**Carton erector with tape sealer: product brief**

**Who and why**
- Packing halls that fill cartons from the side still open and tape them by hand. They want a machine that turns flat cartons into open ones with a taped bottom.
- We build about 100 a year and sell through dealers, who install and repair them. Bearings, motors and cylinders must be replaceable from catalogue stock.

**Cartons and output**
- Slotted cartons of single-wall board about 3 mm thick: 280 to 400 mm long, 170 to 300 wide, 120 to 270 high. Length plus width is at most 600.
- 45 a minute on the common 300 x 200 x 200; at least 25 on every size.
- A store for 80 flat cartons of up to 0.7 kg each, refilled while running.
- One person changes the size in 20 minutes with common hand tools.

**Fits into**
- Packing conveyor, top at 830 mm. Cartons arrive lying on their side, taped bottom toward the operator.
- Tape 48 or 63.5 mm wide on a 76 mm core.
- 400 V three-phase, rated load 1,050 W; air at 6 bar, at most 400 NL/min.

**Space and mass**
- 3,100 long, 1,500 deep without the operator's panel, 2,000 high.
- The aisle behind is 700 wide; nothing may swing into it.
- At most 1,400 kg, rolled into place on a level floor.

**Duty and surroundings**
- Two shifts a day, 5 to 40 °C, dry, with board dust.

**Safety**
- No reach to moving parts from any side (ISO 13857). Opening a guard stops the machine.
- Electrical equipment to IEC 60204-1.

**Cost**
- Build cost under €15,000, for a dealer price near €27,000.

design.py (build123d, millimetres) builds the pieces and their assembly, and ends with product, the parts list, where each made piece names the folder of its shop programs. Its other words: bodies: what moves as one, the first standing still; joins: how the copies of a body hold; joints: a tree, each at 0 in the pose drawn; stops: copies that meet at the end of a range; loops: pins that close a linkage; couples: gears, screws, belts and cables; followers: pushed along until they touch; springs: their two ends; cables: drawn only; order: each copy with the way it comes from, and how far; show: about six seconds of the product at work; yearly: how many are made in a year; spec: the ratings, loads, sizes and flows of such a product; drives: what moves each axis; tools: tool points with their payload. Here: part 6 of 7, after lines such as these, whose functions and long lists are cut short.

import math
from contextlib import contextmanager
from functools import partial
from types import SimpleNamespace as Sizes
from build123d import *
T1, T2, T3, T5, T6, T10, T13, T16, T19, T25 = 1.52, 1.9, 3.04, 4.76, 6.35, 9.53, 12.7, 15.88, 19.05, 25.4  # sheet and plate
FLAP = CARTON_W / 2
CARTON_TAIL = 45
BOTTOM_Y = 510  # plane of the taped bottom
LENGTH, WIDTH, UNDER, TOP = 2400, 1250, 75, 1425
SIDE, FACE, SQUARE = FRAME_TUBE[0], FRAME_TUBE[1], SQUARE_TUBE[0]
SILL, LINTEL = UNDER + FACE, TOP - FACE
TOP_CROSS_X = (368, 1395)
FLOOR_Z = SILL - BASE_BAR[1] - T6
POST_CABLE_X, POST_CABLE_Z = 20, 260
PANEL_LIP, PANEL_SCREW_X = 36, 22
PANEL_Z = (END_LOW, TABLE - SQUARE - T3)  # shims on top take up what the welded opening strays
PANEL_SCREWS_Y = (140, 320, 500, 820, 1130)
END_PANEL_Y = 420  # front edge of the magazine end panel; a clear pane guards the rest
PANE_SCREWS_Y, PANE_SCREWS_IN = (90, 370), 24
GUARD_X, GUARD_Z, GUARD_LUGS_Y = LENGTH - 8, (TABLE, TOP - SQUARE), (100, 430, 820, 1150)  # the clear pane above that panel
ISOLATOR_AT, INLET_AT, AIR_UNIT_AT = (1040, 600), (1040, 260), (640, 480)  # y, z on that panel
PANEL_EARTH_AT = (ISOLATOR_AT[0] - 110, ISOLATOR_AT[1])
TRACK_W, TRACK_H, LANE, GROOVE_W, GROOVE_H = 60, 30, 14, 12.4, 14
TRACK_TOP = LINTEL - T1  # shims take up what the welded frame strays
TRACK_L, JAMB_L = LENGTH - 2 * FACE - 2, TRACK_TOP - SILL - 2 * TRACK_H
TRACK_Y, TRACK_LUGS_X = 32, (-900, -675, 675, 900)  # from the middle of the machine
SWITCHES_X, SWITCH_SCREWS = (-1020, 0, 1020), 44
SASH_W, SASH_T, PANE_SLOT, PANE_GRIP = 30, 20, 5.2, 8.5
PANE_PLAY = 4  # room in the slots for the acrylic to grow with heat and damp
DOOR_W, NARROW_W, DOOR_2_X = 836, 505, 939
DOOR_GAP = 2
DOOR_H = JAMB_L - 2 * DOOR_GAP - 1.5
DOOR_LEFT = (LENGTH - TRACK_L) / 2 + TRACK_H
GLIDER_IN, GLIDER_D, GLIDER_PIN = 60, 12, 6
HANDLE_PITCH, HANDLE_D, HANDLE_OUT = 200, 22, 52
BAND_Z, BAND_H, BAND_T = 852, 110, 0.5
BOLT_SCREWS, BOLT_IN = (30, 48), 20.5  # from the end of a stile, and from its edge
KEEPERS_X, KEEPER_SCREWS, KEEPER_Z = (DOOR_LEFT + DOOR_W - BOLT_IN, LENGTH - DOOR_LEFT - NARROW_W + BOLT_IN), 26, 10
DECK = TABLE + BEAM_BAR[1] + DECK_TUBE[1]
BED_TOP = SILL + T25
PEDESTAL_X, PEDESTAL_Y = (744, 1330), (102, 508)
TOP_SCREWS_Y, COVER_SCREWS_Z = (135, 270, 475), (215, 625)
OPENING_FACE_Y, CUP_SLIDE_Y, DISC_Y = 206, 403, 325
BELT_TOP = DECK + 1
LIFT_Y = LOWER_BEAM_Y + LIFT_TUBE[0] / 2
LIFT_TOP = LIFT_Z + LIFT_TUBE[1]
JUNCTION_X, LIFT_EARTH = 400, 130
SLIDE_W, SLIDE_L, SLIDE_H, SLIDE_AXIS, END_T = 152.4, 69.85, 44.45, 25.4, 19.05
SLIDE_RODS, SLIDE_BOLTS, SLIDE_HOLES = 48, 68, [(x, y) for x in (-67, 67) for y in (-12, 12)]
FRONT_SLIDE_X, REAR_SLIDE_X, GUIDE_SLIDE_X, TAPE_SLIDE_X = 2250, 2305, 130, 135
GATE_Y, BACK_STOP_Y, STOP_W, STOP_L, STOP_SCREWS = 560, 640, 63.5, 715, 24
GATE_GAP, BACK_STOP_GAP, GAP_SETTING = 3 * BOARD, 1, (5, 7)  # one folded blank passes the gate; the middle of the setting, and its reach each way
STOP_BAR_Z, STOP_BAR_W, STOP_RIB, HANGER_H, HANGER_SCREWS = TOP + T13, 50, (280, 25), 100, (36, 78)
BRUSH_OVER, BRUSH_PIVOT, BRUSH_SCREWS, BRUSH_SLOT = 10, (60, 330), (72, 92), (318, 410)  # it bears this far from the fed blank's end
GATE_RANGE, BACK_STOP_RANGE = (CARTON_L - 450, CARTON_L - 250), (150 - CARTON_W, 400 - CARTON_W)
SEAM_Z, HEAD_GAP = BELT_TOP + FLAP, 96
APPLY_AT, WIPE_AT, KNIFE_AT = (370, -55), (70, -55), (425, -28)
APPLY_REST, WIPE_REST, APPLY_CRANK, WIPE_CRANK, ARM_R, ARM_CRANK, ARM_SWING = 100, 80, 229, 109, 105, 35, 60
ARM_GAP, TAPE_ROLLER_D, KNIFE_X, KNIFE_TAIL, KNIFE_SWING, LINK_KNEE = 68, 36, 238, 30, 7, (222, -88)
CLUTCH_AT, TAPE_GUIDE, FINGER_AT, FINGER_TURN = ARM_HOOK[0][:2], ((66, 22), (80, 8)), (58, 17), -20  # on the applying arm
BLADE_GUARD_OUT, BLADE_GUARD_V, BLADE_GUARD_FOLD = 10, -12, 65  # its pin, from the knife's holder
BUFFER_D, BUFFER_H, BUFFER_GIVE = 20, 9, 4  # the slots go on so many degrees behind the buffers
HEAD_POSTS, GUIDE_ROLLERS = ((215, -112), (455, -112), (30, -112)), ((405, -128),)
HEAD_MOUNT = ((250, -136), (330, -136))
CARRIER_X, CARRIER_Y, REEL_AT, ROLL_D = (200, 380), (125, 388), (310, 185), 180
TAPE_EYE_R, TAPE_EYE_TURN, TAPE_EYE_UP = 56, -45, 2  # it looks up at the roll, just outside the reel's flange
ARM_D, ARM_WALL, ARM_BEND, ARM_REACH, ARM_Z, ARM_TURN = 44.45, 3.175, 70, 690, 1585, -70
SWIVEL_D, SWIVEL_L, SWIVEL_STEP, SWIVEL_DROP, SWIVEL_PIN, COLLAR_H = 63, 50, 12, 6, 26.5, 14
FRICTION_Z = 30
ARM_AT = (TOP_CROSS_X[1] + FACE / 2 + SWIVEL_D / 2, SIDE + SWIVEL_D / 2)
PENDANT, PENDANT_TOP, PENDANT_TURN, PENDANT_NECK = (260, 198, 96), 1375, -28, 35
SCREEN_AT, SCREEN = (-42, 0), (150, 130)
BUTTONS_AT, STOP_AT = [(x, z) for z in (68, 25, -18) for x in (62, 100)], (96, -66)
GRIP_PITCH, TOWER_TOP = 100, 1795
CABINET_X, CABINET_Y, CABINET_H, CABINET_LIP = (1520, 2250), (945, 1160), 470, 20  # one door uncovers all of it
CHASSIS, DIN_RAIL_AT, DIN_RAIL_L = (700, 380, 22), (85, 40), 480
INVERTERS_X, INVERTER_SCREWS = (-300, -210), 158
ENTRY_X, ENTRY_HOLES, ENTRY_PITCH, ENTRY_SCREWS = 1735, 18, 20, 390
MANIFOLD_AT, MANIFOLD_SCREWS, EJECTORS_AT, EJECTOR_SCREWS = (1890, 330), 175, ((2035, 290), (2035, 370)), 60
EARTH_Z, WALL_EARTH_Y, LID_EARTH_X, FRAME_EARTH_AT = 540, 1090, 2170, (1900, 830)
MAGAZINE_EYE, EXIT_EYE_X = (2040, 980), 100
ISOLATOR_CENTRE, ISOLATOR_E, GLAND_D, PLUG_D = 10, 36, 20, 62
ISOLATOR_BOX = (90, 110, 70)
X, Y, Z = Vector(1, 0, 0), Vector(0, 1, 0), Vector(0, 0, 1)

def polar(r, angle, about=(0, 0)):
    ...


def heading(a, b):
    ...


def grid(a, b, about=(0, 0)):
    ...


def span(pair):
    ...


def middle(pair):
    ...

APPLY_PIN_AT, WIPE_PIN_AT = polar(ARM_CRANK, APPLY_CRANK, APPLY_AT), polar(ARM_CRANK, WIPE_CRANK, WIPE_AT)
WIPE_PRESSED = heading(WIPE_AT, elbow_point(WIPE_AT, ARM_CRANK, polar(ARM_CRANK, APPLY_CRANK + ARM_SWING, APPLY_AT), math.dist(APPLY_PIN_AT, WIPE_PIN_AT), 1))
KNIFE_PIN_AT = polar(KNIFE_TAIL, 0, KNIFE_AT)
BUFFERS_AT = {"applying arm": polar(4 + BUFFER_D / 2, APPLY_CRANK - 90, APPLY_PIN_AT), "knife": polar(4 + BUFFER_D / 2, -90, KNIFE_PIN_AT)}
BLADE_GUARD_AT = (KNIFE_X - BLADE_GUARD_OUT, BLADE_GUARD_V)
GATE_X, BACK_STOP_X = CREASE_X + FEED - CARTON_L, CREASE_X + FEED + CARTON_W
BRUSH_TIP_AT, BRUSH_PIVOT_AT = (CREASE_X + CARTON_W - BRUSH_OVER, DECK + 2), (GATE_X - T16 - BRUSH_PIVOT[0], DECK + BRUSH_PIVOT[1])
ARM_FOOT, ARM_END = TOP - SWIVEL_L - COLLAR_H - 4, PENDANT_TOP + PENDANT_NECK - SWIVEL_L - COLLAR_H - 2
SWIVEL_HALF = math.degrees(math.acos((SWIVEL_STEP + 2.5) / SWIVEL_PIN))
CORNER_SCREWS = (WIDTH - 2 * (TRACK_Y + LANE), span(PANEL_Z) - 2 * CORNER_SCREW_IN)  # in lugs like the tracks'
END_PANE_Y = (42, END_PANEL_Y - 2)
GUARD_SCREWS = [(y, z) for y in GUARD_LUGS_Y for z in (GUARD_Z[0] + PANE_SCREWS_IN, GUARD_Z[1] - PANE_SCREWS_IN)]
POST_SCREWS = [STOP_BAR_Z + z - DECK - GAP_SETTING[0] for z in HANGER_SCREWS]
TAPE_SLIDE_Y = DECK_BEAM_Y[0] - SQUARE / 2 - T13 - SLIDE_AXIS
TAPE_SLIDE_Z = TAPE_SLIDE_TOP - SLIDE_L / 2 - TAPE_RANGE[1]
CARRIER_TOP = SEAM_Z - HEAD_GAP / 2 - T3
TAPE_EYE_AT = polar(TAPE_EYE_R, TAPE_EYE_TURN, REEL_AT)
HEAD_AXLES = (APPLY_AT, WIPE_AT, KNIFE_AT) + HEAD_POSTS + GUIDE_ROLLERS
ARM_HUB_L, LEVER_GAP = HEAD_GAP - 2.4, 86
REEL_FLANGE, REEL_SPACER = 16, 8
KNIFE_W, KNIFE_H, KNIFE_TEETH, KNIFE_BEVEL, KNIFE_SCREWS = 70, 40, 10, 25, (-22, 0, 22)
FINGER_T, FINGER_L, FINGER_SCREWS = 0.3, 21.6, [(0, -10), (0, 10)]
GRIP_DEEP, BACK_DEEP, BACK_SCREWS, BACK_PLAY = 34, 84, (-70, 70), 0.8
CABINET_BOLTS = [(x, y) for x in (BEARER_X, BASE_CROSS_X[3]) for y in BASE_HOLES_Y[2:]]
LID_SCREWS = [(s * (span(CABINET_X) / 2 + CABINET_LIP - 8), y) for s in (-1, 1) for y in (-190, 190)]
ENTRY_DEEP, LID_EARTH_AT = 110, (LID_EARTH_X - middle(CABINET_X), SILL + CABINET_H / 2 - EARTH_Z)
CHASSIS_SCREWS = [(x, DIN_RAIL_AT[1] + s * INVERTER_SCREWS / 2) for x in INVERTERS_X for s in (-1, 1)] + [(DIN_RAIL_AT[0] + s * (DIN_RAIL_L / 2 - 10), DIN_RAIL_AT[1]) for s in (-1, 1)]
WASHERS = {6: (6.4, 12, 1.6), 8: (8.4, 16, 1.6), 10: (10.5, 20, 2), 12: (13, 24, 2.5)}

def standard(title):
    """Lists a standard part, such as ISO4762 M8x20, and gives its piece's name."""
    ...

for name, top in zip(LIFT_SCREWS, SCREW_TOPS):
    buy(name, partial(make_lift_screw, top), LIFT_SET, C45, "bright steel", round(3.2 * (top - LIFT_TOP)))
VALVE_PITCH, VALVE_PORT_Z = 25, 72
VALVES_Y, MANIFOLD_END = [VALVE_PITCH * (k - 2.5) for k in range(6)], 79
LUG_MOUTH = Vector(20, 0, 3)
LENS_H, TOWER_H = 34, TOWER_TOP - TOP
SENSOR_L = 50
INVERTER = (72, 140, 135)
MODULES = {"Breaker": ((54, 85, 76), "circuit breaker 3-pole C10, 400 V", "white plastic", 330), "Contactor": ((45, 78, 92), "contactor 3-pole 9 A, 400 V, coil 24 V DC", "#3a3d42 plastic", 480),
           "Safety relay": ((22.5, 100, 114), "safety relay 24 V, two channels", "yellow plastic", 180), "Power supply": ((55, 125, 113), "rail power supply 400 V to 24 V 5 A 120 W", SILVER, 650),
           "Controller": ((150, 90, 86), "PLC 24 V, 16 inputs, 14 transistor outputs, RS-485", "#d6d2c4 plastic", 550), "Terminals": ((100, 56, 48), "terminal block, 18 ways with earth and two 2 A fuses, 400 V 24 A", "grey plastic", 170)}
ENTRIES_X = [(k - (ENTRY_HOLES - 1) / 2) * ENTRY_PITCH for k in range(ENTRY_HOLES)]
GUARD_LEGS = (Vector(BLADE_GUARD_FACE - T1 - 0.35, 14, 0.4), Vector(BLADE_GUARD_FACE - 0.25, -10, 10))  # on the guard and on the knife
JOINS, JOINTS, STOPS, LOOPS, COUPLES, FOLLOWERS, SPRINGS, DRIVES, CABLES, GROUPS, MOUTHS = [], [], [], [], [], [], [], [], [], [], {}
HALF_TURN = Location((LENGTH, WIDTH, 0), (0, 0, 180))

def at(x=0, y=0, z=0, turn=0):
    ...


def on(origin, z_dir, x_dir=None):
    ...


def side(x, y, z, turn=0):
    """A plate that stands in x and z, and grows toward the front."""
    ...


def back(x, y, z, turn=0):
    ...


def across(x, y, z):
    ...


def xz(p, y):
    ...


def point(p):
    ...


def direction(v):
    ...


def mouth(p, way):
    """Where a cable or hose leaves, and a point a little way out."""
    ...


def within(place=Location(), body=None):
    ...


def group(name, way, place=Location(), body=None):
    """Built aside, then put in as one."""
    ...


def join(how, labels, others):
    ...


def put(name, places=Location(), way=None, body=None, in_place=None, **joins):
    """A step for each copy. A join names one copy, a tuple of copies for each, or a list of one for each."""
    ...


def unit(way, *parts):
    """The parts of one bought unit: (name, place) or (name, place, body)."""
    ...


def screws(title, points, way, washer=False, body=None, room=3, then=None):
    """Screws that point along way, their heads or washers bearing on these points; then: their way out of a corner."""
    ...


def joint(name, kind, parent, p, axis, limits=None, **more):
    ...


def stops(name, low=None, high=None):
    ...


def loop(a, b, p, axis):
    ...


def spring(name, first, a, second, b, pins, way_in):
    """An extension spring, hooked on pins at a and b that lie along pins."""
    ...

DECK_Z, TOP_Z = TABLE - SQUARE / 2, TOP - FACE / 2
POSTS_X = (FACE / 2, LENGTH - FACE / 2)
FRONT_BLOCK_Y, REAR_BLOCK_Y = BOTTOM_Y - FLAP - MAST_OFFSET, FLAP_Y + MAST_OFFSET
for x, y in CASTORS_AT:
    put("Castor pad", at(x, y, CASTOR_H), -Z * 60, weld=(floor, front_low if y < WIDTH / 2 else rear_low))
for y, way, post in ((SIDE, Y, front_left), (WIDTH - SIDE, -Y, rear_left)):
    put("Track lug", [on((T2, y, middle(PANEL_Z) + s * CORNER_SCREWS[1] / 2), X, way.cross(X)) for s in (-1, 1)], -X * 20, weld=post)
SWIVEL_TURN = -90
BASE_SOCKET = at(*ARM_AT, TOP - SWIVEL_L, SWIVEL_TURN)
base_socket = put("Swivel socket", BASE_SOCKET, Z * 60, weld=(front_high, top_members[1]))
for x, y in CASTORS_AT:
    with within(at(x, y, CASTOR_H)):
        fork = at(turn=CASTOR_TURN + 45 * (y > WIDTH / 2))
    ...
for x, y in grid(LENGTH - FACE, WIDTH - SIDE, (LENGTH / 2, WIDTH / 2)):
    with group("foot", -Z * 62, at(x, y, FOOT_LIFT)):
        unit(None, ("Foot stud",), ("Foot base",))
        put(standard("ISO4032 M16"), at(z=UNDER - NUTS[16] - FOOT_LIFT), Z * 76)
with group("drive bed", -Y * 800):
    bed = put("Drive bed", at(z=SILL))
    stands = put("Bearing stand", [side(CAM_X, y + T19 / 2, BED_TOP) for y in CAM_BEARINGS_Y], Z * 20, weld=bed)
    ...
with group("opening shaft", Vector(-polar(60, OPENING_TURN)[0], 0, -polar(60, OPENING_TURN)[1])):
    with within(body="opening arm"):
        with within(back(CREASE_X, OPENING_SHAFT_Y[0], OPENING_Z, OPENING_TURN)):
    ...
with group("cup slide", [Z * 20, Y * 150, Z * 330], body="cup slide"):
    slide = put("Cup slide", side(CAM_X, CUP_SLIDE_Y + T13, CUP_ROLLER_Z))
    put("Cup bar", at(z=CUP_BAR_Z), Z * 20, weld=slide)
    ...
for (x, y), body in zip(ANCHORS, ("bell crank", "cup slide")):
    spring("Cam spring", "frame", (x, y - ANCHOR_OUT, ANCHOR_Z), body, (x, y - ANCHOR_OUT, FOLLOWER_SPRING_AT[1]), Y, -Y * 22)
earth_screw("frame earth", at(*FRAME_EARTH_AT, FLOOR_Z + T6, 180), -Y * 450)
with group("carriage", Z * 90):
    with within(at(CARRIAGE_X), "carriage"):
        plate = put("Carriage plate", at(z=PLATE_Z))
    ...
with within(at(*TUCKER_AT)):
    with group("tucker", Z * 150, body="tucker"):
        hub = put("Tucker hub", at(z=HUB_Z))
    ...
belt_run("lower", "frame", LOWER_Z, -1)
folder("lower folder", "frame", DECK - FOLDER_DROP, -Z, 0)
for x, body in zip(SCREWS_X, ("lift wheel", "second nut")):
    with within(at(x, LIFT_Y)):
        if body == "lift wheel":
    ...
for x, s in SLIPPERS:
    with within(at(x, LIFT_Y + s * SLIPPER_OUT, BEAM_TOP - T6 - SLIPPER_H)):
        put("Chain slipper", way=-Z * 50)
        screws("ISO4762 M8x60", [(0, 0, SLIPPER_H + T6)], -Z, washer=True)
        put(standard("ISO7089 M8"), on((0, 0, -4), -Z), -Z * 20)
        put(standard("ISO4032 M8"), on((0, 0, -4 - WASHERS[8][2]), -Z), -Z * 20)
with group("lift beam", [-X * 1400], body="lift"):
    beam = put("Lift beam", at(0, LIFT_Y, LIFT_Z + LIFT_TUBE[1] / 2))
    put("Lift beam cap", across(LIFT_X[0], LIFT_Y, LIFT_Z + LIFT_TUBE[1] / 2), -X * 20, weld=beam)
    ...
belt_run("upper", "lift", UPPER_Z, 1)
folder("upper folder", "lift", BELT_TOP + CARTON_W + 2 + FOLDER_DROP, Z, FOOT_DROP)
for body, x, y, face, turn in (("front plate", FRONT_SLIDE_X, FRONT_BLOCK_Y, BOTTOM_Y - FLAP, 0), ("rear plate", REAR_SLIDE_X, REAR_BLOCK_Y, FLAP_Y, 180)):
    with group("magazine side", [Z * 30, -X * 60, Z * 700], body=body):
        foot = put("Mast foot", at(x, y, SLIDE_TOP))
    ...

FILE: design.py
def stop_post(name, piece, face, out, y, gap, pad_x, limits):
    """A post that hangs beside the stack; out: the way from the stack to its bar."""
    way, root = X * out, face + out * (T16 + T6)
    with group(name, [Z * 2, -way * 30, Z * 620], body=name):
        bar = put(piece, at(root, y, STOP_BAR_Z, 90 - 90 * out))
        hanger = put("Stop hanger", on((face + out * T16, y, STOP_BAR_Z), way, Z), -way * 20, weld=bar)
        with within(at(root, y, STOP_BAR_Z + T6, 90 - 90 * out)):
            put("Stop rib", [side(0, a, 0) for a in (T6 - STOP_BAR_W / 2 + 1, STOP_BAR_W / 2 - 1)], Z * 20, weld=(bar, hanger))
        with group("post", -way * 20):
            post = put("Stop post", on((face, y, DECK + gap), way, Z))
            if out < 0:
                brake_brush(post)
        screws("ISO4762 M8x20", [(root, y, DECK + gap + z) for z in POST_SCREWS], -way, washer=True)
    clamps = screws("ISO4762 M8x20", [(pad_x + s * STOP_SCREWS / 2, y, STOP_BAR_Z + T6) for s in (-1, 1)], -Z, washer=True)
    joint(name, "slide", "frame", (face, y, TOP), X, limits, holds_by=[clamps[0], bar])
    stops(name, (bar, clamps[1]), (bar, clamps[0]))


def brake_brush(post):
    """It keeps the blank against the dog while the carriage slows down."""
    y = GATE_Y + T13 / 2
    put("Brush lug", side(BRUSH_PIVOT_AT[0], y, BRUSH_PIVOT_AT[1]), -X * 20, weld=post)
    with group("brush", Y * 20, side(BRUSH_TIP_AT[0], y, BRUSH_TIP_AT[1], heading(BRUSH_TIP_AT, BRUSH_PIVOT_AT))):
        put("Brush arm", at(z=-T6))
        put("Brake brush", way=Z * 10)
        screws("ISO4762 M5x12", [(x, 0, -T6) for x in BRUSH_SCREWS], Z)
    screws("ISO4762 M8x20", [xz(BRUSH_PIVOT_AT, y + T6)], -Y, washer=True)


stop_post("gate", "Gate bar", GATE_X, -1, GATE_Y, GATE_GAP, TOP_CROSS_X[1], GATE_RANGE)
stop_post("back stop", "Back stop bar", BACK_STOP_X, 1, BACK_STOP_Y, BACK_STOP_GAP, LENGTH - SQUARE / 2, BACK_STOP_RANGE)


# ---- tape head
def swinging(name, pivot, turn, piece, gap, limits, ties=()):
    """Two plates on a bushed hub; ties: what else is welded between them, and where."""
    hub = put("Arm hub", at(*pivot, -ARM_HUB_L / 2))
    plates = tuple(put(piece, at(*pivot, z, turn), way * 20, weld=hub) for z, way in ((-gap / 2 - T3, -Z), (gap / 2, Z)))
    for tie, place in ties:
        put(tie, at(*pivot, 0, turn) * place, Y * 60, weld=plates)
    for way in (Z, -Z):
        put("Flanged bush 10", on(Vector(*pivot) + way * ARM_HUB_L / 2, way), way * 12, press=hub)
    joint(name, "hinge", "tape lift", (*pivot, 0), Z, limits)
    return plates

def edgewise(p, turn):
    """A strip between an arm's plates, with x at this angle."""
    return on((*p, 0), Vector(*polar(1, turn + 90)), Vector(*polar(1, turn)))


def arm_roller(piece, body, arm, p, way, axle="Roller axle"):
    with within(at(*p)):
        with group("tape roller", way):
            put(axle, at(z=-ARM_GAP / 2))
            put(piece, at(z=0.5 - ARM_GAP / 2), Z * 70, body)
        for end in (Z, -Z):
            screws("ISO7380 M6x12", [end * (ARM_GAP / 2 + T3)], -end)
        joint(body, "hinge", arm, (0, 0, 0), Z)


def head_axles(points):
    put("Head axle", [at(*p, -HEAD_GAP / 2) for p in points], Z * 100)
    screws("ISO7380 M6x12", [(*p, -HEAD_GAP / 2 - T3) for p in points], Z)


with group("tape carrier", [-Y * 60, X * 60, -Y * 300], body="tape lift"):
    post = put("Tape post", side(TAPE_SLIDE_X, TAPE_SLIDE_Y - SLIDE_H / 2, TAPE_SLIDE_Z))
    put("Tape carrier", at(z=CARRIER_TOP - T10), Z * 20, weld=post)
    put("Photo eye", at(*TAPE_EYE_AT, CARRIER_TOP + TAPE_EYE_UP), -Z * 15)
    put("Sensor nut", on((*TAPE_EYE_AT, CARRIER_TOP - T10), -Z), -Z * 45)
    with within(at(*REEL_AT, CARRIER_TOP)):
        put("Reel axle", way=Z * 20)
        screws("ISO7380 M8x20", [(0, 0, -T10)], Z)
        put("Reel brake washer", way=Z * 90)
        reel = put("Reel", at(z=2.7), Z * 90, "reel")
        felt = put("Reel brake washer", at(z=80.4), Z * 10)
        put("Retaining washer", at(z=83.4), Z * 10)
        put("Drag screw", at(z=86.4), Z * 20)
        put("Reel spacer", at(z=2.7 + REEL_FLANGE), Z * 80, "reel")
        put("Tape roll", at(z=2.7 + REEL_FLANGE + REEL_SPACER), Z * 70, "reel", press=reel)
        joint("reel", "hinge", "tape lift", (0, 0, 40), Z, holds_by=[felt, reel])
screws("ISO4762 M6x25", [(TAPE_SLIDE_X + u, TAPE_SLIDE_Y - SLIDE_H / 2 - T13, TAPE_SLIDE_Z + v) for u, v in SLIDE_HOLES], Y, body="tape lift")
FINGER = edgewise(FINGER_AT, FINGER_TURN)
TAPE_HOLDERS = (("Finger bar", FINGER * at(z=-T5)), ("Tape guide", edgewise(TAPE_GUIDE[0], heading(*TAPE_GUIDE))))
# The tape runs from the reel round the guide roller, the applying arm's hub and the one-way roller, and under the finger to the applying roller.
with group("tape head", [Z * 5, -X * 520], at(0, BOTTOM_Y, SEAM_Z), "tape lift"):
    wall = put("Head wall", at(z=-HEAD_GAP / 2 - T3))
    head_axles([p for p in HEAD_AXLES if p != KNIFE_AT])
    put("Arm link", at(z=-HEAD_GAP / 2 + 0.7), Z * 100, "arm link")
    pins = {}
    for name, pivot, turn, pin, limits in (("applying arm", APPLY_AT, APPLY_REST, APPLY_PIN_AT, (0, ARM_SWING)), ("wiping arm", WIPE_AT, WIPE_REST, WIPE_PIN_AT, (WIPE_PRESSED - WIPE_CRANK - 2, 2))):
        with group(name, Z * 115, body=name):
            plates = swinging(name, pivot, turn, name.capitalize(), ARM_GAP, limits, TAPE_HOLDERS * (pivot == APPLY_AT))
            pins[name] = put("Dowel pin 8x120", at(*pin, -60), Z * 110, press=plates)
            with within(at(*pivot, 0, turn)):
                if pivot == APPLY_AT:
                    with within(FINGER):
                        put("Tape finger", way=[-X * 18, Z * 30])
                        screws("ISO7380 M4x6", [(*p, FINGER_T) for p in FINGER_SCREWS], -Z)
                    arm_roller("One-way roller", "one-way roller", name, CLUTCH_AT, Y * 40, "Clutch axle")
                arm_roller("Tape roller", f"{name} roller", name, (ARM_R, 0), X * 40)
    with group("knife", Y * 130, body="knife"):
        plates = swinging("knife", KNIFE_AT, 0, "Knife lever", LEVER_GAP, (0, KNIFE_SWING))
        with within(on((KNIFE_X + T6, KNIFE_AT[1], 0), -X, Z)):
            holder = put("Knife holder", way=Z * 40, weld=plates)
            knife = put("Knife", on((0, 4, T6), Z, X), Z * 10)
            screws("ISO7380 M4x8", [(x, 12, T6 + T1) for x in KNIFE_SCREWS], -Z)
        with within(at(*BLADE_GUARD_AT)):
            guard = put("Knife guard", way=-X * 40, body="knife guard")
            with within(at(z=5.8)):
                SPRINGS.append({"copy": put("Guard spring", way=-X * 30), "from": ["knife guard", point(GUARD_LEGS[0])], "to": ["knife", point(GUARD_LEGS[1])]})
            put("Guard pin", at(z=-LEVER_GAP / 2 - 3), Z * 95, press=plates)
            joint("knife guard", "hinge", "knife", (0, 0, 0), Z, (0, BLADE_GUARD_FOLD))
        stops("knife guard", (guard, knife), (guard, holder))
    head_axles([KNIFE_AT])
    pins["knife"] = put("Dowel pin 8x120", at(*KNIFE_PIN_AT, -60), Z * 115, "knife", press=plates)
    put("Guide roller", at(*GUIDE_ROLLERS[0], 0.5 - HEAD_GAP / 2), Z * 100, "guide roller")
    joint("guide roller", "hinge", "tape lift", (*GUIDE_ROLLERS[0], 0), Z)
    joint("arm link", "hinge", "applying arm", (*APPLY_PIN_AT, 0), Z)
    loop("arm link", "wiping arm", (*WIPE_PIN_AT, 0), Z)
    spring("Arm spring", "tape lift", HEAD_POSTS[0], "applying arm", APPLY_PIN_AT, -Z, Vector(*polar(45, heading(HEAD_POSTS[0], APPLY_PIN_AT) - 90)))
    spring("Knife spring", "tape lift", HEAD_POSTS[1], "knife", KNIFE_PIN_AT, -Z, X * 30)
    put("Head wall", at(z=HEAD_GAP / 2), Z * 20)
    screws("ISO7380 M6x12", [(*p, HEAD_GAP / 2 + T3) for p in HEAD_AXLES], -Z)
    for name, p in BUFFERS_AT.items():
        for way in (Z, -Z):
            seat = Vector(*p) + way * (HEAD_GAP / 2 + T3)
            buffer = put("Buffer", on(seat, way), way * 12)
            screws("ISO7380 M5x12", [seat + way * BUFFER_H], -way)
        stops(name, (pins[name], buffer), (pins[name], wall))
screws("ISO4762 M6x20", [(x, BOTTOM_Y + v, CARRIER_TOP - T10) for x, v in HEAD_MOUNT], Z, body="tape lift")
put(standard("ISO4032 M6"), [at(x, BOTTOM_Y + v, CARRIER_TOP + T3) for x, v in HEAD_MOUNT], [Z * 10, -Y * 25], "tape lift")

# ---- cabinet, panels and air unit
CHASSIS_AT = Vector(middle(CABINET_X), CABINET_Y[0] + T2 + CHASSIS[2], SILL + CABINET_H / 2)
ENTRY_AT = Vector(ENTRY_X, CABINET_Y[0] + ENTRY_DEEP, SILL + CABINET_H)
CABINET = back(middle(CABINET_X), CABINET_Y[0], SILL + CABINET_H / 2)


def press_nuts(points, way, sheet):
    """way: from the sheet to the nuts."""
    for p in points:
        put("Press nut", on(p, way), way * 6, press=sheet)


def earth_stud(name, place, t=T2):
    """Through a sheet whose inner face is z = 0; the lug points along x."""
    with within(place):
        screws("ISO4017 M6x12", [(0, 0, -t)], Z)
        put("Earth lug", way=Z * 14)
        put(standard("ISO4032 M6"), at(z=1.5), Z * 14)
        MOUTHS[name] = mouth(LUG_MOUTH, X)


with group("cabinet", Y * 320):
    box = put("Cabinet", CABINET)
    with within(CABINET):
        press_nuts([(*p, span(CABINET_Y) - T2) for p in LID_SCREWS], -Z, box)
    press_nuts([ENTRY_AT + Vector(s * ENTRY_SCREWS / 2, 0, -T2) for s in (-1, 1)], -Z, box)
    with group("chassis", -Z * 220, side(*CHASSIS_AT)):
        chassis = put("Chassis plate")
        press_nuts([(*p, T3) for p in CHASSIS_SCREWS], Z, chassis)
    join("weld", [chassis], box)
    earth_stud("wall earth", on((CABINET_X[1] - T2, WALL_EARTH_Y, EARTH_Z), -X, -Z))
    with within(back(*(CHASSIS_AT + Z * DIN_RAIL_AT[1]))):
        for name, x in zip(("Main inverter", "Belt inverter"), INVERTERS_X):
            put(name, at(x), Z * 200)
        screws("ISO4762 M4x10", [(x, s * INVERTER_SCREWS / 2, 4) for x in INVERTERS_X for s in (-1, 1)], -Z)
        with group("mounting rail", Z * 200, at(DIN_RAIL_AT[0])):
            rail, x = put("Mounting rail"), 20 - DIN_RAIL_L / 2
            for name, (sizes, *_) in MODULES.items():
                put(name, at(x), Z * 20, snap=rail)
                x += sizes[0] + 2
        screws("ISO4762 M4x8", [(DIN_RAIL_AT[0] + s * (DIN_RAIL_L / 2 - 10), 0, 1) for s in (-1, 1)], -Z)
    put("Entry plate", Pos(ENTRY_AT), Z * 20)
    screws("ISO7380 M4x10", [ENTRY_AT + Vector(s * ENTRY_SCREWS / 2, 0, 5) for s in (-1, 1)], -Z)
screws("ISO4017 M10x20", [(*p, SILL + T2) for p in CABINET_BOLTS], -Z)
with within(CABINET * at(z=span(CABINET_Y))):
    with group("lid", Z * 100):
        put("Cabinet lid")
        earth_stud("lid earth", on((*LID_EARTH_AT, 0), -Z, Y))
    screws("ISO7380 M4x8", [(*p, T2) for p in LID_SCREWS], -Z)
put("Pedestal cover", side(0, PEDESTAL_Y[0], 0), -Y * 120)
screws("ISO7380 M6x12", [(x, PEDESTAL_Y[0] - T2, z) for x in (PEDESTAL_X[0] + T16 / 2, PEDESTAL_X[1] - T16 / 2) for z in COVER_SCREWS_Z], Y)
put("Discharge panel", across(0, WIDTH / 2, middle(PANEL_Z)), -X * 50)
screws("ISO7380 M6x12", [(0, *p) for p in grid(*CORNER_SCREWS, (WIDTH / 2, middle(PANEL_Z)))], X)
with group("end panel", X * 60):
    put("Magazine end panel", on((LENGTH, (END_PANEL_Y + WIDTH - SIDE - 1) / 2, middle(PANEL_Z)), -X, Y))
    with within(across(LENGTH, *ISOLATOR_AT)):
        put("Isolator knob", way=Z * 10)
        put("Isolator body", way=-Z * 10)
        screws("ISO7380 M4x16", [(*p, 5) for p in grid(ISOLATOR_E, ISOLATOR_E)], -Z)
    earth_stud("panel earth", on((LENGTH - T2, *PANEL_EARTH_AT), -X, Y))
    with within(across(LENGTH, *INLET_AT)):
        put("Cable gland", way=Z * 12)
        put("Gland nut", on((0, 0, -T2), -Z), -Z * 10)
    with within(across(LENGTH, *AIR_UNIT_AT)):
        put("Air unit", way=Z * 10)
        screws("ISO4762 M6x12", [(s * 30, 42, 3) for s in (-1, 1)], -Z)
        put(standard("ISO4032 M6"), [on((s * 30, 42, -T2), -Z) for s in (-1, 1)], -Z * 10)
        put("Grommet", [at(-150, -60 + dz) for dz in (0, -40)], Z * 10)
with group("end pane", X * 60, at(LENGTH, middle(END_PANE_Y))):
    put("End pane", across(-T2 - T5, 0, middle(PANEL_Z)))
    for z, way in zip(PANEL_Z, (Z, -Z)):
        put("Pane angle", on((0, 0, z), way, Y * way.Z), X * 10 - way * 10)
        spots = [Vector(0, y - middle(END_PANE_Y), z) + way * PANE_SCREWS_IN for y in PANE_SCREWS_Y]
        screws("ISO7380 M6x16", spots, -X)
        put(standard("ISO7089 M6"), [on(p - X * (T2 + T5), -X) for p in spots], -X * 12)
        put(standard("ISO4032 M6"), [on(p - X * (T2 + T5 + WASHERS[6][2]), -X) for p in spots], -X * 12)
for x, inward in ((PANEL_SCREW_X, X), (LENGTH - PANEL_SCREW_X, -X)):
    put("Panel shim", [at(x, y, PANEL_Z[1]) for y in PANEL_SCREWS_Y], -inward * 40)
    for z, way, title in zip(PANEL_Z, (-Z, Z), ("ISO7380 M6x10", "ISO7380 M6x12")):
        screws(title, [Vector(x, y, z) - way * T2 for y in PANEL_SCREWS_Y], way, room=40, then=inward * 100)
put("Guard pane", across(GUARD_X, 0, 0), X * 30)
screws("ISO7380 M6x12", [(GUARD_X + T5, *p) for p in GUARD_SCREWS], -X, washer=True)


# ---- swing arm, pendant and tower
def collar(z, way, turn=0, pin=False):
    with group("collar", way, at(z=z, turn=turn)):
        ring_label = put("Arm collar")
        label = put("Stop pin 5x18", at(SWIVEL_PIN, 0, -4), -Z * 20, press=ring_label) if pin else None
    with within(at(z=z, turn=turn)):
        screws("ISO4026 M6x8", [(-ARM_D / 2 - 8, 0, COLLAR_H / 2)], X)
    return label


def friction_screw(socket):
    """socket: its place. The screw is set to about 4 N m at the pendant, and 14 at the arm."""
    with within(socket):
        return put("Friction screw", on((-ARM_D / 2 - 10, 0, FRICTION_Z), -X), -X * 13)


PENDANT_AT, NECK_TOP = polar(ARM_REACH, ARM_TURN, ARM_AT), PENDANT_TOP + PENDANT_NECK
with group("swing arm", Z * 80, body="swing arm"):
    swing_arm = put("Swing arm", at(*ARM_AT, ARM_FOOT, ARM_TURN))
    with within(at(*ARM_AT)):
        arm_pin = collar(TOP, -Z * 90, ARM_TURN, True)
    with within(at(*PENDANT_AT)):
        pendant_pin = collar(NECK_TOP + 0.3, -Z * 90, PENDANT_TURN - 90, True)
with within(at(*ARM_AT), "swing arm"):
    collar(TOP - SWIVEL_L - COLLAR_H - 0.3, -Z * 80, 225)
    put("Arm bush", at(z=ARM_FOOT), [-Z * 50, -Y * 120], press=swing_arm)
joint("swing arm", "hinge", "frame", (*ARM_AT, TOP), Z, (SWIVEL_TURN - ARM_TURN - SWIVEL_HALF, SWIVEL_TURN - ARM_TURN + SWIVEL_HALF), holds_by=[friction_screw(BASE_SOCKET), swing_arm])
stops("swing arm", (arm_pin, base_socket), (arm_pin, base_socket))
PENDANT_PLACE = at(*PENDANT_AT, 0, PENDANT_TURN)
PENDANT_SOCKET = PENDANT_PLACE * at(z=NECK_TOP - SWIVEL_L, turn=SWIVEL_TURN)
PENDANT_FACE = PENDANT_PLACE * side(0, -PENDANT[2] / 2, PENDANT_TOP - PENDANT[1] / 2)
with group("pendant", -Z * 75, body="pendant"):
    box = put("Pendant box", PENDANT_FACE * Rot(180, 0, 0))
    socket = put("Swivel socket", PENDANT_SOCKET, Z * 20, weld=box)
    with within(PENDANT_FACE):
        put("Pendant grip", on((-PENDANT[0] / 2, 0, -GRIP_DEEP), -X, Y), -X * 10)
        screws("ISO7380 M6x12", [(T2 - PENDANT[0] / 2, s * GRIP_PITCH / 2, -GRIP_DEEP) for s in (-1, 1)], -X)
with within(PENDANT_PLACE, "swing arm"):
    collar(NECK_TOP - SWIVEL_L - COLLAR_H, [-Z * 17, -X * 90], -90)
    put("Arm bush", at(z=ARM_END), [-Z * 14, -X * 90], press=swing_arm)
with within(PENDANT_FACE, "pendant"):
    for k, p in enumerate(BUTTONS_AT):
        unit(Z * 16, ("Button barrel", at(*p)), ("Orange button" if k > 3 else "Dark button", at(*p)))
    unit(Z * 16, ("Stop barrel", at(*STOP_AT)), ("Stop head", at(*STOP_AT)))
    put("Contact block", [at(*p) for p in BUTTONS_AT + [STOP_AT]], -Z * 100)
    join("snap", unit(Z * 40, ("Touchscreen", at(*SCREEN_AT)), ("Screen glass", at(*SCREEN_AT, 4)))[:1], box)
    with group("pendant back", -Z * 25):
        cover = put("Pendant back", at(z=-PENDANT[2]))
        for s in (-1, 1):
            press_nuts([(s * (PENDANT[0] / 2 - 2 * T2 - BACK_PLAY / 2), y, -BACK_DEEP) for y in BACK_SCREWS], -s * X, cover)
    for s in (-1, 1):
        screws("ISO7380 M4x8", [(s * PENDANT[0] / 2, y, -BACK_DEEP) for y in BACK_SCREWS], -s * X)
with within(body="pendant"):
    joint("pendant", "hinge", "swing arm", (*PENDANT_AT, NECK_TOP), Z, (-SWIVEL_HALF, SWIVEL_HALF), holds_by=[friction_screw(PENDANT_SOCKET), swing_arm])
stops("pendant", (socket, pendant_pin), (socket, pendant_pin))
put("Post grommet", back(POSTS_X[1] + POST_CABLE_X, SIDE, POST_CABLE_Z), Y * 12)
PLUG_AT = Vector(LENGTH + 70, INLET_AT[0] - 160, PLUG_D / 2)
put("Plug", on(PLUG_AT, -Y), X * 80)
TOWER_AT = Vector(POSTS_X[1] - 14, SIDE / 2, TOP)
with within(Pos(TOWER_AT)):
    put("Cap grommet", way=Z * 12)
    unit(Z * 20, ("Tower pole",), ("Green lens", at(z=TOWER_H - 2 * LENS_H)), ("Amber lens", at(z=TOWER_H - LENS_H)))
    screws("ISO7380 M4x10", [(s * 16, 0, 4) for s in (-1, 1)], -Z)

# ---- doors
DOOR_Z = SILL + TRACK_H + DOOR_GAP
DOORS = ((DOOR_LEFT, DOOR_W, -LANE, -1, (-1,)), (DOOR_2_X, DOOR_W, LANE, 1, ()), (LENGTH - DOOR_LEFT - NARROW_W, NARROW_W, -LANE, 1, (-1, 1)))  # left edge, width, lane, handle's side, bolts
HANDLE_2_X = DOOR_2_X + DOOR_W - SASH_W / 2
DOOR_TRAVEL = HANDLE_2_X - HANDLE_D / 2 - DOOR_LEFT - DOOR_W


def door(body, left, width, lane, hand, bolts, switch_x):
    """Built about the middle of its lower edge."""
    size, half = "Wide" if width == DOOR_W else "Narrow", width / 2
    with group("door", Z * 12, at(left + half, TRACK_Y + lane, DOOR_Z), body):
        rails = [put(f"{size} door rail")]
        sheet = put(f"{size} pane", side(0, T5 / 2, (DOOR_H - PANE_PLAY) / 2), Z * 12)
        rails.append(put(f"{size} door rail", on((0, 0, DOOR_H), -Z, X), Z * 12))
        stiles = {}
        for s in (-1, 1):
            with within(on((s * half, 0, DOOR_H / 2), -X * s, Z * s)):
                stiles[s] = put("Handle stile" if s == hand else "Meeting stile", way=-Z * 12)
                screws("ISO7380 M6x45", [(a * (DOOR_H - SASH_W) / 2, 0, 0) for a in (-1, 1)], Z)
        gliders = [put("Glider", [on((s * (half - GLIDER_IN), 0, z), way) for s in (-1, 1)], -way * 10, press=rail) for rail, z, way in zip(rails, (0, DOOR_H), (Z, -Z))]
        put(f"{size} band", side(0, -T5 / 2, BAND_Z - DOOR_Z), -Y * 20, glue=sheet)
        x = hand * (half - SASH_W / 2)
        handle = put("Door handle", side(x, -SASH_T / 2, DOOR_H / 2, 90), -Y * 10)
        screws("ISO7380 M6x30", [(x, SASH_T / 2, (DOOR_H + s * HANDLE_PITCH) / 2) for s in (-1, 1)], -Y)
        for s in bolts:
            edge, end = -hand * half, DOOR_H * (s > 0)
            with within(on((edge, -SASH_T / 2, end), -Y, -Z * s)):
                put("Right door bolt" if s * hand > 0 else "Left door bolt", way=Z * 10)
                screws("ISO7380 M4x8", [(a, 7 if s * hand > 0 else -7, 2) for a in BOLT_SCREWS], -Z)
        put("Switch target", back(LENGTH / 2 + switch_x - left - half, SASH_T / 2, DOOR_H - 12), Y * 10, glue=rails[1])
    return Sizes(stiles=stiles, handle=handle, glider=gliders[0][1])


for face, place in (("front", Location()), ("rear", HALF_TURN)):
    names = [f"{face} door {k}" for k in (1, 2, 3)]
    with group(f"{face} doors", -Y * 90, place):
        put("Bottom track", at(LENGTH / 2, TRACK_Y, SILL))
        stop = put("Door stop", at(DOOR_2_X + DOOR_W - GLIDER_IN + GLIDER_D, TRACK_Y + LANE, SILL + TRACK_H - GROOVE_H), Z * 20)
        doors = [door(name, *sizes, x) for name, sizes, x in zip(names, DOORS, SWITCHES_X)]
        jambs = [put("Jamb", on((LENGTH / 2 + s * TRACK_L / 2, TRACK_Y, (SILL + TRACK_TOP) / 2), -X * s, Z), X * s * 40) for s in (-1, 1)]
        put("Top track", on((LENGTH / 2, TRACK_Y, TRACK_TOP), -Z, -X), Z * 15)
        for z, way in ((SILL, Z), (TRACK_TOP, -Z)):
            screws("ISO10642 M6x45", [(LENGTH / 2 + s * (TRACK_L - TRACK_H) / 2, TRACK_Y, z) for s in (-1, 1)], way)
        for x, z, way in ((KEEPERS_X[0], SILL, 1), (KEEPERS_X[1], SILL, 1), (KEEPERS_X[1], TRACK_TOP, -1)):
            with within(on((x, TRACK_Y - TRACK_W / 2, z), -Y, X * way)):
                put("Bolt keeper", way=Z * 10)
                screws("ISO7380 M4x10", [(s * KEEPER_SCREWS / 2, KEEPER_Z, 2) for s in (-1, 1)], -Z)
        switches = [on((LENGTH / 2 + x, TRACK_Y + TRACK_W / 2, TRACK_TOP - 8), Y, -X) for x in SWITCHES_X]
        put("Door switch", switches, Y * 10)
        screws("ISO7380 M4x12", [(LENGTH / 2 + x + s * SWITCH_SCREWS / 2, TRACK_Y + TRACK_W / 2 + 4, TRACK_TOP - 8) for x in SWITCHES_X for s in (-1, 1)], -Y)
    with within(place):
        put("Track shim", [at(LENGTH / 2 + x, SIDE, TRACK_TOP) for x in TRACK_LUGS_X], Y * 30)
        for z, way in ((SILL + TRACK_H - GROOVE_H, -Z), (TRACK_TOP - TRACK_H + GROOVE_H, Z)):
            screws("ISO7380 M6x25", [(LENGTH / 2 + x, TRACK_Y + LANE, z) for x in TRACK_LUGS_X], way, room=20, then=Y * 30)
        origin = (LENGTH / 2, TRACK_Y, DOOR_Z)
        joint(names[0], "slide", "frame", origin, X, (0, DOOR_TRAVEL))
        joint(names[1], "slide", "frame", origin, -X, (0, DOOR_TRAVEL))
        joint(names[2], "slide", "frame", origin, -X, (0, DOORS[2][0] - HANDLE_2_X - HANDLE_D / 2 + DOOR_TRAVEL), after={names[1]: DOOR_TRAVEL})
    stops(names[0], (doors[0].stiles[-1], jambs[0]), (doors[0].stiles[1], doors[1].handle))
    stops(names[1], (doors[1].glider, stop), (doors[1].handle, doors[0].stiles[1]))
    stops(names[2], (doors[2].stiles[1], jambs[1]), (doors[2].stiles[-1], doors[1].handle))

put("Carton", at(CARTON_TAIL, BOTTOM_Y, BELT_TOP), -X * 120, "carton")
joint("carton", "slide", "frame", (CARTON_TAIL, BOTTOM_Y, BELT_TOP), -X, (0, 150), loose=True)  # the belts carry it out by friction


# 400 V 3-phase, 10 A: gland, enclosed isolator, breaker C10; then the 24 V supply, and through the contactor both inverters and the brake. The supply's earth ends on the isolator's PE terminal, and goes on to the end panel's stud and the terminals; from there to a stud each on the cabinet, its lid and the frame, and in the motor cables to the motors and the lift beam.
#   Main inverter, 2.5 A: main motor, 0.75 kW 1.9 A, by 4G1.5; its torque limit ends a jam. Its brake, 0.1 A, by 3G0.75 from the contactor to the rectifier in its terminal box.
#   Belt inverter, 1.5 A: two belt motors, 0.09 kW 0.4 A each, by 4G0.75 with a pair for the thermal switch, the upper one through the junction box.
# 24 V, 5 A from the supply, the field wires through two 2 A fuses: controller 0.4 A, touchscreen 0.3 A, safety relay 0.1 A, contactor 0.2 A, seven valve coils 0.9 A, tower 0.15 A, sensors 0.2 A.
#   Controller inputs: two timing switches (4 x 0.25 each), two vacuum switches (4 x 0.25), magazine eye and tape eye (4 x 0.25 each, through one way of the entry plate, in a two-hole insert), exit eye (through the junction box), six buttons (pendant cable, 18 x 0.34).
#   Controller outputs: six valves (8 x 0.34), two lamps and the buzzer (4 x 0.34); RS-485 to the inverters and the touchscreen.
#   Safety relay: the stop button and six door switches in two channels; it drops the contactor, the inverters' torque and the dump valve. The spring brake then stops the linkage in 0.16 s, and holds it.
LEAD, HOSE, WIRE, EARTH = "#2b2b2d rubber", "#d8261e plastic", "#7f8386 rubber", "#9db52c plastic"


def cable(d, finish, *route, bend=None):
    """route: corners, and the names of the bodies that carry those that follow."""
    corners, body = [], "frame"
    for item in route:
        if isinstance(item, str):
            body = item
        else:
            corners.append((body, Vector(*item)))
    ways = [b[1] - a[1] for a, b in zip(corners, corners[1:])]
    through = [(*corners[0], ways[0])]
    for k, ((body, p), a, b) in enumerate(zip(corners[1:], ways, ways[1:])):
        lead = min((bend or 5 * d) * math.tan(math.radians(a.get_angle(b)) / 2), a.length * (0.49 if k else 0.9), b.length * (0.49 if k < len(ways) - 2 else 0.9))
        through += [(body, p - a.normalized() * lead, a), (body, p + b.normalized() * lead, b)] if lead > 2 else [(body, p, b)]
    through.append((*corners[-1], ways[-1]))
    CABLES.append({"d": d, "finish": finish, "through": [[body, point(p), direction(way.normalized())] for body, p, way in through]})


CABINET_TOPS, x = {}, CHASSIS_AT.X + DIN_RAIL_AT[0] + 20 - DIN_RAIL_L / 2
for name, ((wide, high, deep), *_) in MODULES.items():
    CABINET_TOPS[name] = Vector(x + wide / 2, CHASSIS_AT.Y + 0.45 * deep, CHASSIS_AT.Z + DIN_RAIL_AT[1] + high / 2)
    x += wide + 2
for name, x in zip(("Main inverter", "Belt inverter"), INVERTERS_X):
    CABINET_TOPS[name] = CHASSIS_AT + Vector(x, ENTRY_DEEP - T2 - CHASSIS[2], DIN_RAIL_AT[1] + INVERTER[1] / 2)
OVER, LOW_LANE, FLOOR_LANE, BED_LANE, HIGH_LANE = ENTRY_AT.Z + 36, SILL + 8, FLOOR_Z + T6 + 6, BED_TOP + 7, LINTEL + 9
DROP_Y = CABINET_Y[0] - 75


def from_cabinet(source, hole, shift=0, z=FLOOR_LANE, y=DROP_Y, aside=0):
    """From a unit's terminals up through the entry plate, and down the cabinet's back; aside: where two share a way."""
    start, x = CABINET_TOPS[source] + X * shift, ENTRY_AT.X + ENTRIES_X[hole] + aside
    return [start, (start.X, start.Y, 545), (x, ENTRY_AT.Y, 590), (x, ENTRY_AT.Y, OVER), (x, CABINET_Y[0] - 5, OVER), (x, y, OVER - 30), (x, y, z)]


def entry_x(hole):
    return ENTRY_AT.X + ENTRIES_X[hole]


for a, b, shift, rise in (("Breaker", "Contactor", 12, 24), ("Breaker", "Power supply", 20, 50), ("Contactor", "Belt inverter", 12, 58), ("Contactor", "Main inverter", 4, 72), ("Power supply", "Safety relay", -6, 22),
                          ("Power supply", "Controller", 20, 30), ("Power supply", "Terminals", 8, 44), ("Safety relay", "Contactor", 6, 20), ("Controller", "Belt inverter", -24, 86), ("Belt inverter", "Main inverter", -12, 26)):
    p, q = (CABINET_TOPS[n] + Vector(shift, -14, 0) for n in (a, b))
    cable(4, WIRE, p, (p.X, p.Y, max(p.Z, q.Z) + rise), (q.X, q.Y, max(p.Z, q.Z) + rise), q)
(INLET_Y, INLET_Z), ISOLATOR_Z, ISOLATOR_BACK = INLET_AT, ISOLATOR_AT[1], LENGTH - T2 - ISOLATOR_BOX[2]
cable(11, LEAD, PLUG_AT, (PLUG_AT.X, INLET_Y, PLUG_AT.Z), (PLUG_AT.X + 20, INLET_Y, INLET_Z), (LENGTH - 80, INLET_Y, INLET_Z), (LENGTH - 80, INLET_Y, 400), (LENGTH - 40, INLET_Y, 470), (LENGTH - 40, INLET_Y, ISOLATOR_Z - ISOLATOR_BOX[1] / 2))
for d, finish, source, hole, shift, y in ((9, LEAD, "Breaker", 17, -14, INLET_Y - 10), (4, EARTH, "Terminals", 16, -30, INLET_Y + 30)):
    cable(d, finish, *from_cabinet(source, hole, shift)[:4], (entry_x(hole) + 70, y, OVER), (ISOLATOR_BACK - 110, y, OVER), (ISOLATOR_BACK - 45, y, ISOLATOR_Z + 35), (ISOLATOR_BACK, y, ISOLATOR_Z + 35))
tip, out = MOUTHS["panel earth"]
cable(4, EARTH, tip, (tip[0], tip[1] + 12, tip[2]), (LENGTH - 20, tip[1] + 32, tip[2]), (LENGTH - 20, INLET_Y - ISOLATOR_BOX[0] / 2, tip[2]))
tip, out = MOUTHS["frame earth"]
cable(4, EARTH, *from_cabinet("Terminals", 13, -42, FLOOR_LANE + 20), (entry_x(13), FRAME_EARTH_AT[1], tip[2]), tip)
top = CABINET_TOPS["Terminals"] + X * 30
for (tip, out), p in zip((MOUTHS["wall earth"], MOUTHS["lid earth"]), (top, top + X * 10)):  # the lid's hangs in a loop
    cable(4, EARTH, p, p + Z * 34, (p.X, out[1] - 40, out[2] - 30), (out[0], out[1], out[2] - 20), tip)
gland = MOUTHS["main rotor"]
cable(9, LEAD, *from_cabinet("Main inverter", 0, 0, LOW_LANE, 780), (gland[0][0], 780, LOW_LANE), (gland[0][0], 780, gland[0][2]), gland[0])
tip = Vector(*gland[0]) + Vector(26, -11, 0)
cable(7, LEAD, *from_cabinet("Contactor", 14, -12, LOW_LANE, 764), (tip.X, 764, LOW_LANE), (tip.X, 764, tip.Z), tip)
gland = MOUTHS["lower belt rotor"]
cable(7, LEAD, *from_cabinet("Belt inverter", 1, -16, LOW_LANE, 800), (300, 800, LOW_LANE), (300, gland[0][1], LOW_LANE), (gland[1][0], gland[0][1], 300), gland[1], gland[0])
for k, (source, d) in enumerate((("Belt inverter", 7), ("Controller", 5))):  # to the junction box, in a loop for the lift
    y, z, x = 820 + 14 * k, LINTEL + 40, JUNCTION_X - 32 + 16 * k
    cable(d, LEAD, *from_cabinet(source, 2 + k, 16 - 76 * k, LOW_LANE, y), (200, y, LOW_LANE), (62 + 12 * k, 1110, LOW_LANE), (62 + 12 * k, 1202, LOW_LANE + 40), (62 + 12 * k, 1202, z), (x, 1190, z), (x, 960, z), (x, 930, 1170),
          "lift", (x, 800, LIFT_TOP + 25), (x, LIFT_Y + 30, LIFT_TOP + 25))
tip, out = MOUTHS["lift earth"]
cable(4, EARTH, "lift", tip, (tip[0] - 25, LIFT_Y, tip[2]), (JUNCTION_X + 64, LIFT_Y, LIFT_TOP + 40), (JUNCTION_X + 42, LIFT_Y, LIFT_TOP + 40))
gland = MOUTHS["upper belt rotor"]
cable(7, LEAD, "lift", (JUNCTION_X + 25, LIFT_Y - 30, LIFT_TOP + 60), (JUNCTION_X + 25, LIFT_Y - 80, LIFT_TOP + 60), (gland[1][0] + 10, LIFT_Y - 130, gland[0][2]), (gland[1][0] + 10, *gland[0][1:]), gland[0])
cable(12, LEAD, "lift", (EXIT_EYE_X, LIFT_Y, LIFT_TOP + 20), (EXIT_EYE_X, LIFT_Y, LIFT_TOP + 60), (EXIT_EYE_X + 90, LIFT_Y - 20, LIFT_TOP + 22), (JUNCTION_X - 42, LIFT_Y - 20, LIFT_TOP + 22))
for k, p in enumerate(SENSORS_AT):
    y = 252 + 8 * k
    cable(4, LEAD, *from_cabinet("Controller", 4 + k, -45 + 10 * k), (entry_x(4 + k), y, FLOOR_LANE), (1400, y, BED_LANE + 12), (p[0], y, BED_LANE + 12), (p[0], y, p[1]), (p[0], DISC_Y - 2 - SENSOR_L, p[1]), bend=13)
RISER_X, RISER_Y = LENGTH - 75, 74


def front_riser(hole, lane):
    """Over the floor to the front, then up behind the right-hand post."""
    x, y = RISER_X + 12 * lane, RISER_Y + 12 * lane
    return [(entry_x(hole), y + 60, FLOOR_LANE), (1850, y + 60, LOW_LANE + 4), (x - 90, y + 60, LOW_LANE + 4), (x, y, 260), (x, y, HIGH_LANE)]


ARM_DROP = ARM_FOOT - 45
cable(9, WIRE, *from_cabinet("Controller", 6, -20), *front_riser(6, 1)[:-1], (RISER_X + 12, RISER_Y + 12, HIGH_LANE), (ARM_AT[0] + 220, RISER_Y + 12, HIGH_LANE), (ARM_AT[0] + 110, RISER_Y + 20, ARM_DROP - 25), (ARM_AT[0], ARM_AT[1] + 8, ARM_DROP - 25),
      "swing arm", (*ARM_AT, ARM_FOOT + 40), (*ARM_AT, ARM_Z), (*PENDANT_AT, ARM_Z), (*PENDANT_AT, ARM_END + 10),
      "pendant", (PENDANT_FACE * Pos(0, 62, -54)).position, (PENDANT_FACE * Pos(-8, 0, -84)).position, (PENDANT_FACE * Pos(SCREEN_AT[0], -30, -80)).position, (PENDANT_FACE * Pos(SCREEN_AT[0], -30, -36)).position, bend=ARM_BEND)
for p in BUTTONS_AT + [STOP_AT]:  # its cores fan out to the buttons
    cable(2, WIRE, "pendant", *[(PENDANT_FACE * Pos(*q)).position for q in ((0, 62, -54), (20, 40, -68), (*p, -68), (*p, -46))])
SWITCH_Y, SWITCH_Z = TRACK_Y + TRACK_W / 2 + 7, TRACK_TOP - 40
switches = [LENGTH / 2 + x for x in SWITCHES_X]
cable(5, LEAD, *from_cabinet("Safety relay", 7, -5), *front_riser(7, 0)[:-1], (RISER_X, SWITCH_Y, SWITCH_Z), (switches[2] + 16, SWITCH_Y, SWITCH_Z))

cable(5, LEAD, *from_cabinet("Safety relay", 8, 0)[:4], (RISER_X - 200, 1120, OVER), (RISER_X + 10, WIDTH - SWITCH_Y, OVER), (RISER_X + 10, WIDTH - SWITCH_Y, SWITCH_Z), (switches[2] + 16, WIDTH - SWITCH_Y, SWITCH_Z))
for y in (SWITCH_Y, WIDTH - SWITCH_Y):
    for a, b in zip(switches, switches[1:]):
        cable(5, LEAD, (a + 16, y, SWITCH_Z), (a + 60, y, SWITCH_Z), (a + 100, y, LINTEL - 16), (b - 100, y, LINTEL - 16), (b - 60, y, SWITCH_Z), (b - 16, y, SWITCH_Z))
hole_x = POSTS_X[1] + POST_CABLE_X
cable(5, LEAD, *from_cabinet("Controller", 9, -8), (entry_x(9), 200, FLOOR_LANE), (1850, 200, LOW_LANE + 4), (2200, 200, LOW_LANE + 4), (hole_x, 130, POST_CABLE_Z), (hole_x, 13, POST_CABLE_Z), (hole_x, 13, 400),
      (TOWER_AT.X, TOWER_AT.Y, 600), TOWER_AT + Z * (TOWER_H - 2 * LENS_H - 60), bend=17)
eye_x, eye_z = MAGAZINE_EYE
cable(4, LEAD, *from_cabinet("Controller", 10, 6, aside=-2.5), (entry_x(10), 425, FLOOR_LANE), (entry_x(10), 420, 500), (1820, 375, 620), (1850, 360, 760), "front plate", (1860, 350, 830), (1860, 350, 900), (1860, FRONT_BLOCK_Y, eye_z), (eye_x - 90, FRONT_BLOCK_Y, eye_z),
      (eye_x - 50, 315, eye_z), (eye_x, 315, eye_z), (eye_x, BOTTOM_Y - FLAP - 2 - SENSOR_L, eye_z))
(eye_x, eye_y), y, x = TAPE_EYE_AT, 848, 260  # to the tape eye, in a loop from the deck beam for the tape lift
cable(4, LEAD, *from_cabinet("Controller", 10, 12, LOW_LANE, y, 2.5), (x + 40, y, LOW_LANE), (x, y, LOW_LANE + 12), (x, 800, LOW_LANE + 12), (x, 740, FLOOR_LANE), (x, 288, FLOOR_LANE), (x, 288, DECK_Z), (eye_x, 288, DECK_Z), (eye_x, 215, 560),
      "tape lift", (eye_x, eye_y, 640), (eye_x, eye_y, CARRIER_TOP + TAPE_EYE_UP - SENSOR_L))
MX, MY = MANIFOLD_AT
cable(8, LEAD, *from_cabinet("Controller", 11, 20), (entry_x(11), MY + 12, FLOOR_LANE), (MX - 130, MY + 12, BED_TOP + 42), (MX - 68, MY + 12, BED_TOP + 42))
(ex, first), (_, second) = EJECTORS_AT
cable(4, LEAD, *from_cabinet("Controller", 15, 34, BED_LANE + 14, 750), (ex, 750, BED_LANE + 14), (ex, second + 13, BED_LANE + 14))
cable(4, LEAD, (ex, second - 13, BED_LANE + 14), (ex, first + 13, BED_LANE + 14))
AY, AZ = AIR_UNIT_AT
cable(5, LEAD, *from_cabinet("Safety relay", 12, 5, LOW_LANE), (2330, DROP_Y, LOW_LANE), (2360, AY - 110, 300), (2360, AY - 150, AZ - 60), (LENGTH + 45, AY - 150, AZ - 60), (LENGTH + 45, AY - 150, AZ + 100), (LENGTH + 28, AY - 58, AZ + 100), (LENGTH + 28, AY - 58, AZ + 62))
cable(8, HOSE, (LENGTH + 26, AY - 80, AZ), (LENGTH + 26, AY - 125, AZ), (LENGTH + 75, AY - 150, AZ - 100), (2250, AY - 150, AZ - 100), (2130, 200, BED_TOP + 30), (MX + 20, 175, BED_TOP + 16), (MX + 20, MY - MANIFOLD_END - 16, BED_TOP + 16))


def from_valve(valve, port, rise):
    x, y = MX + 10 * port, MY + VALVES_Y[valve]
    return [(x, y, BED_TOP + VALVE_PORT_Z), (x, y, BED_TOP + VALVE_PORT_Z + rise)]
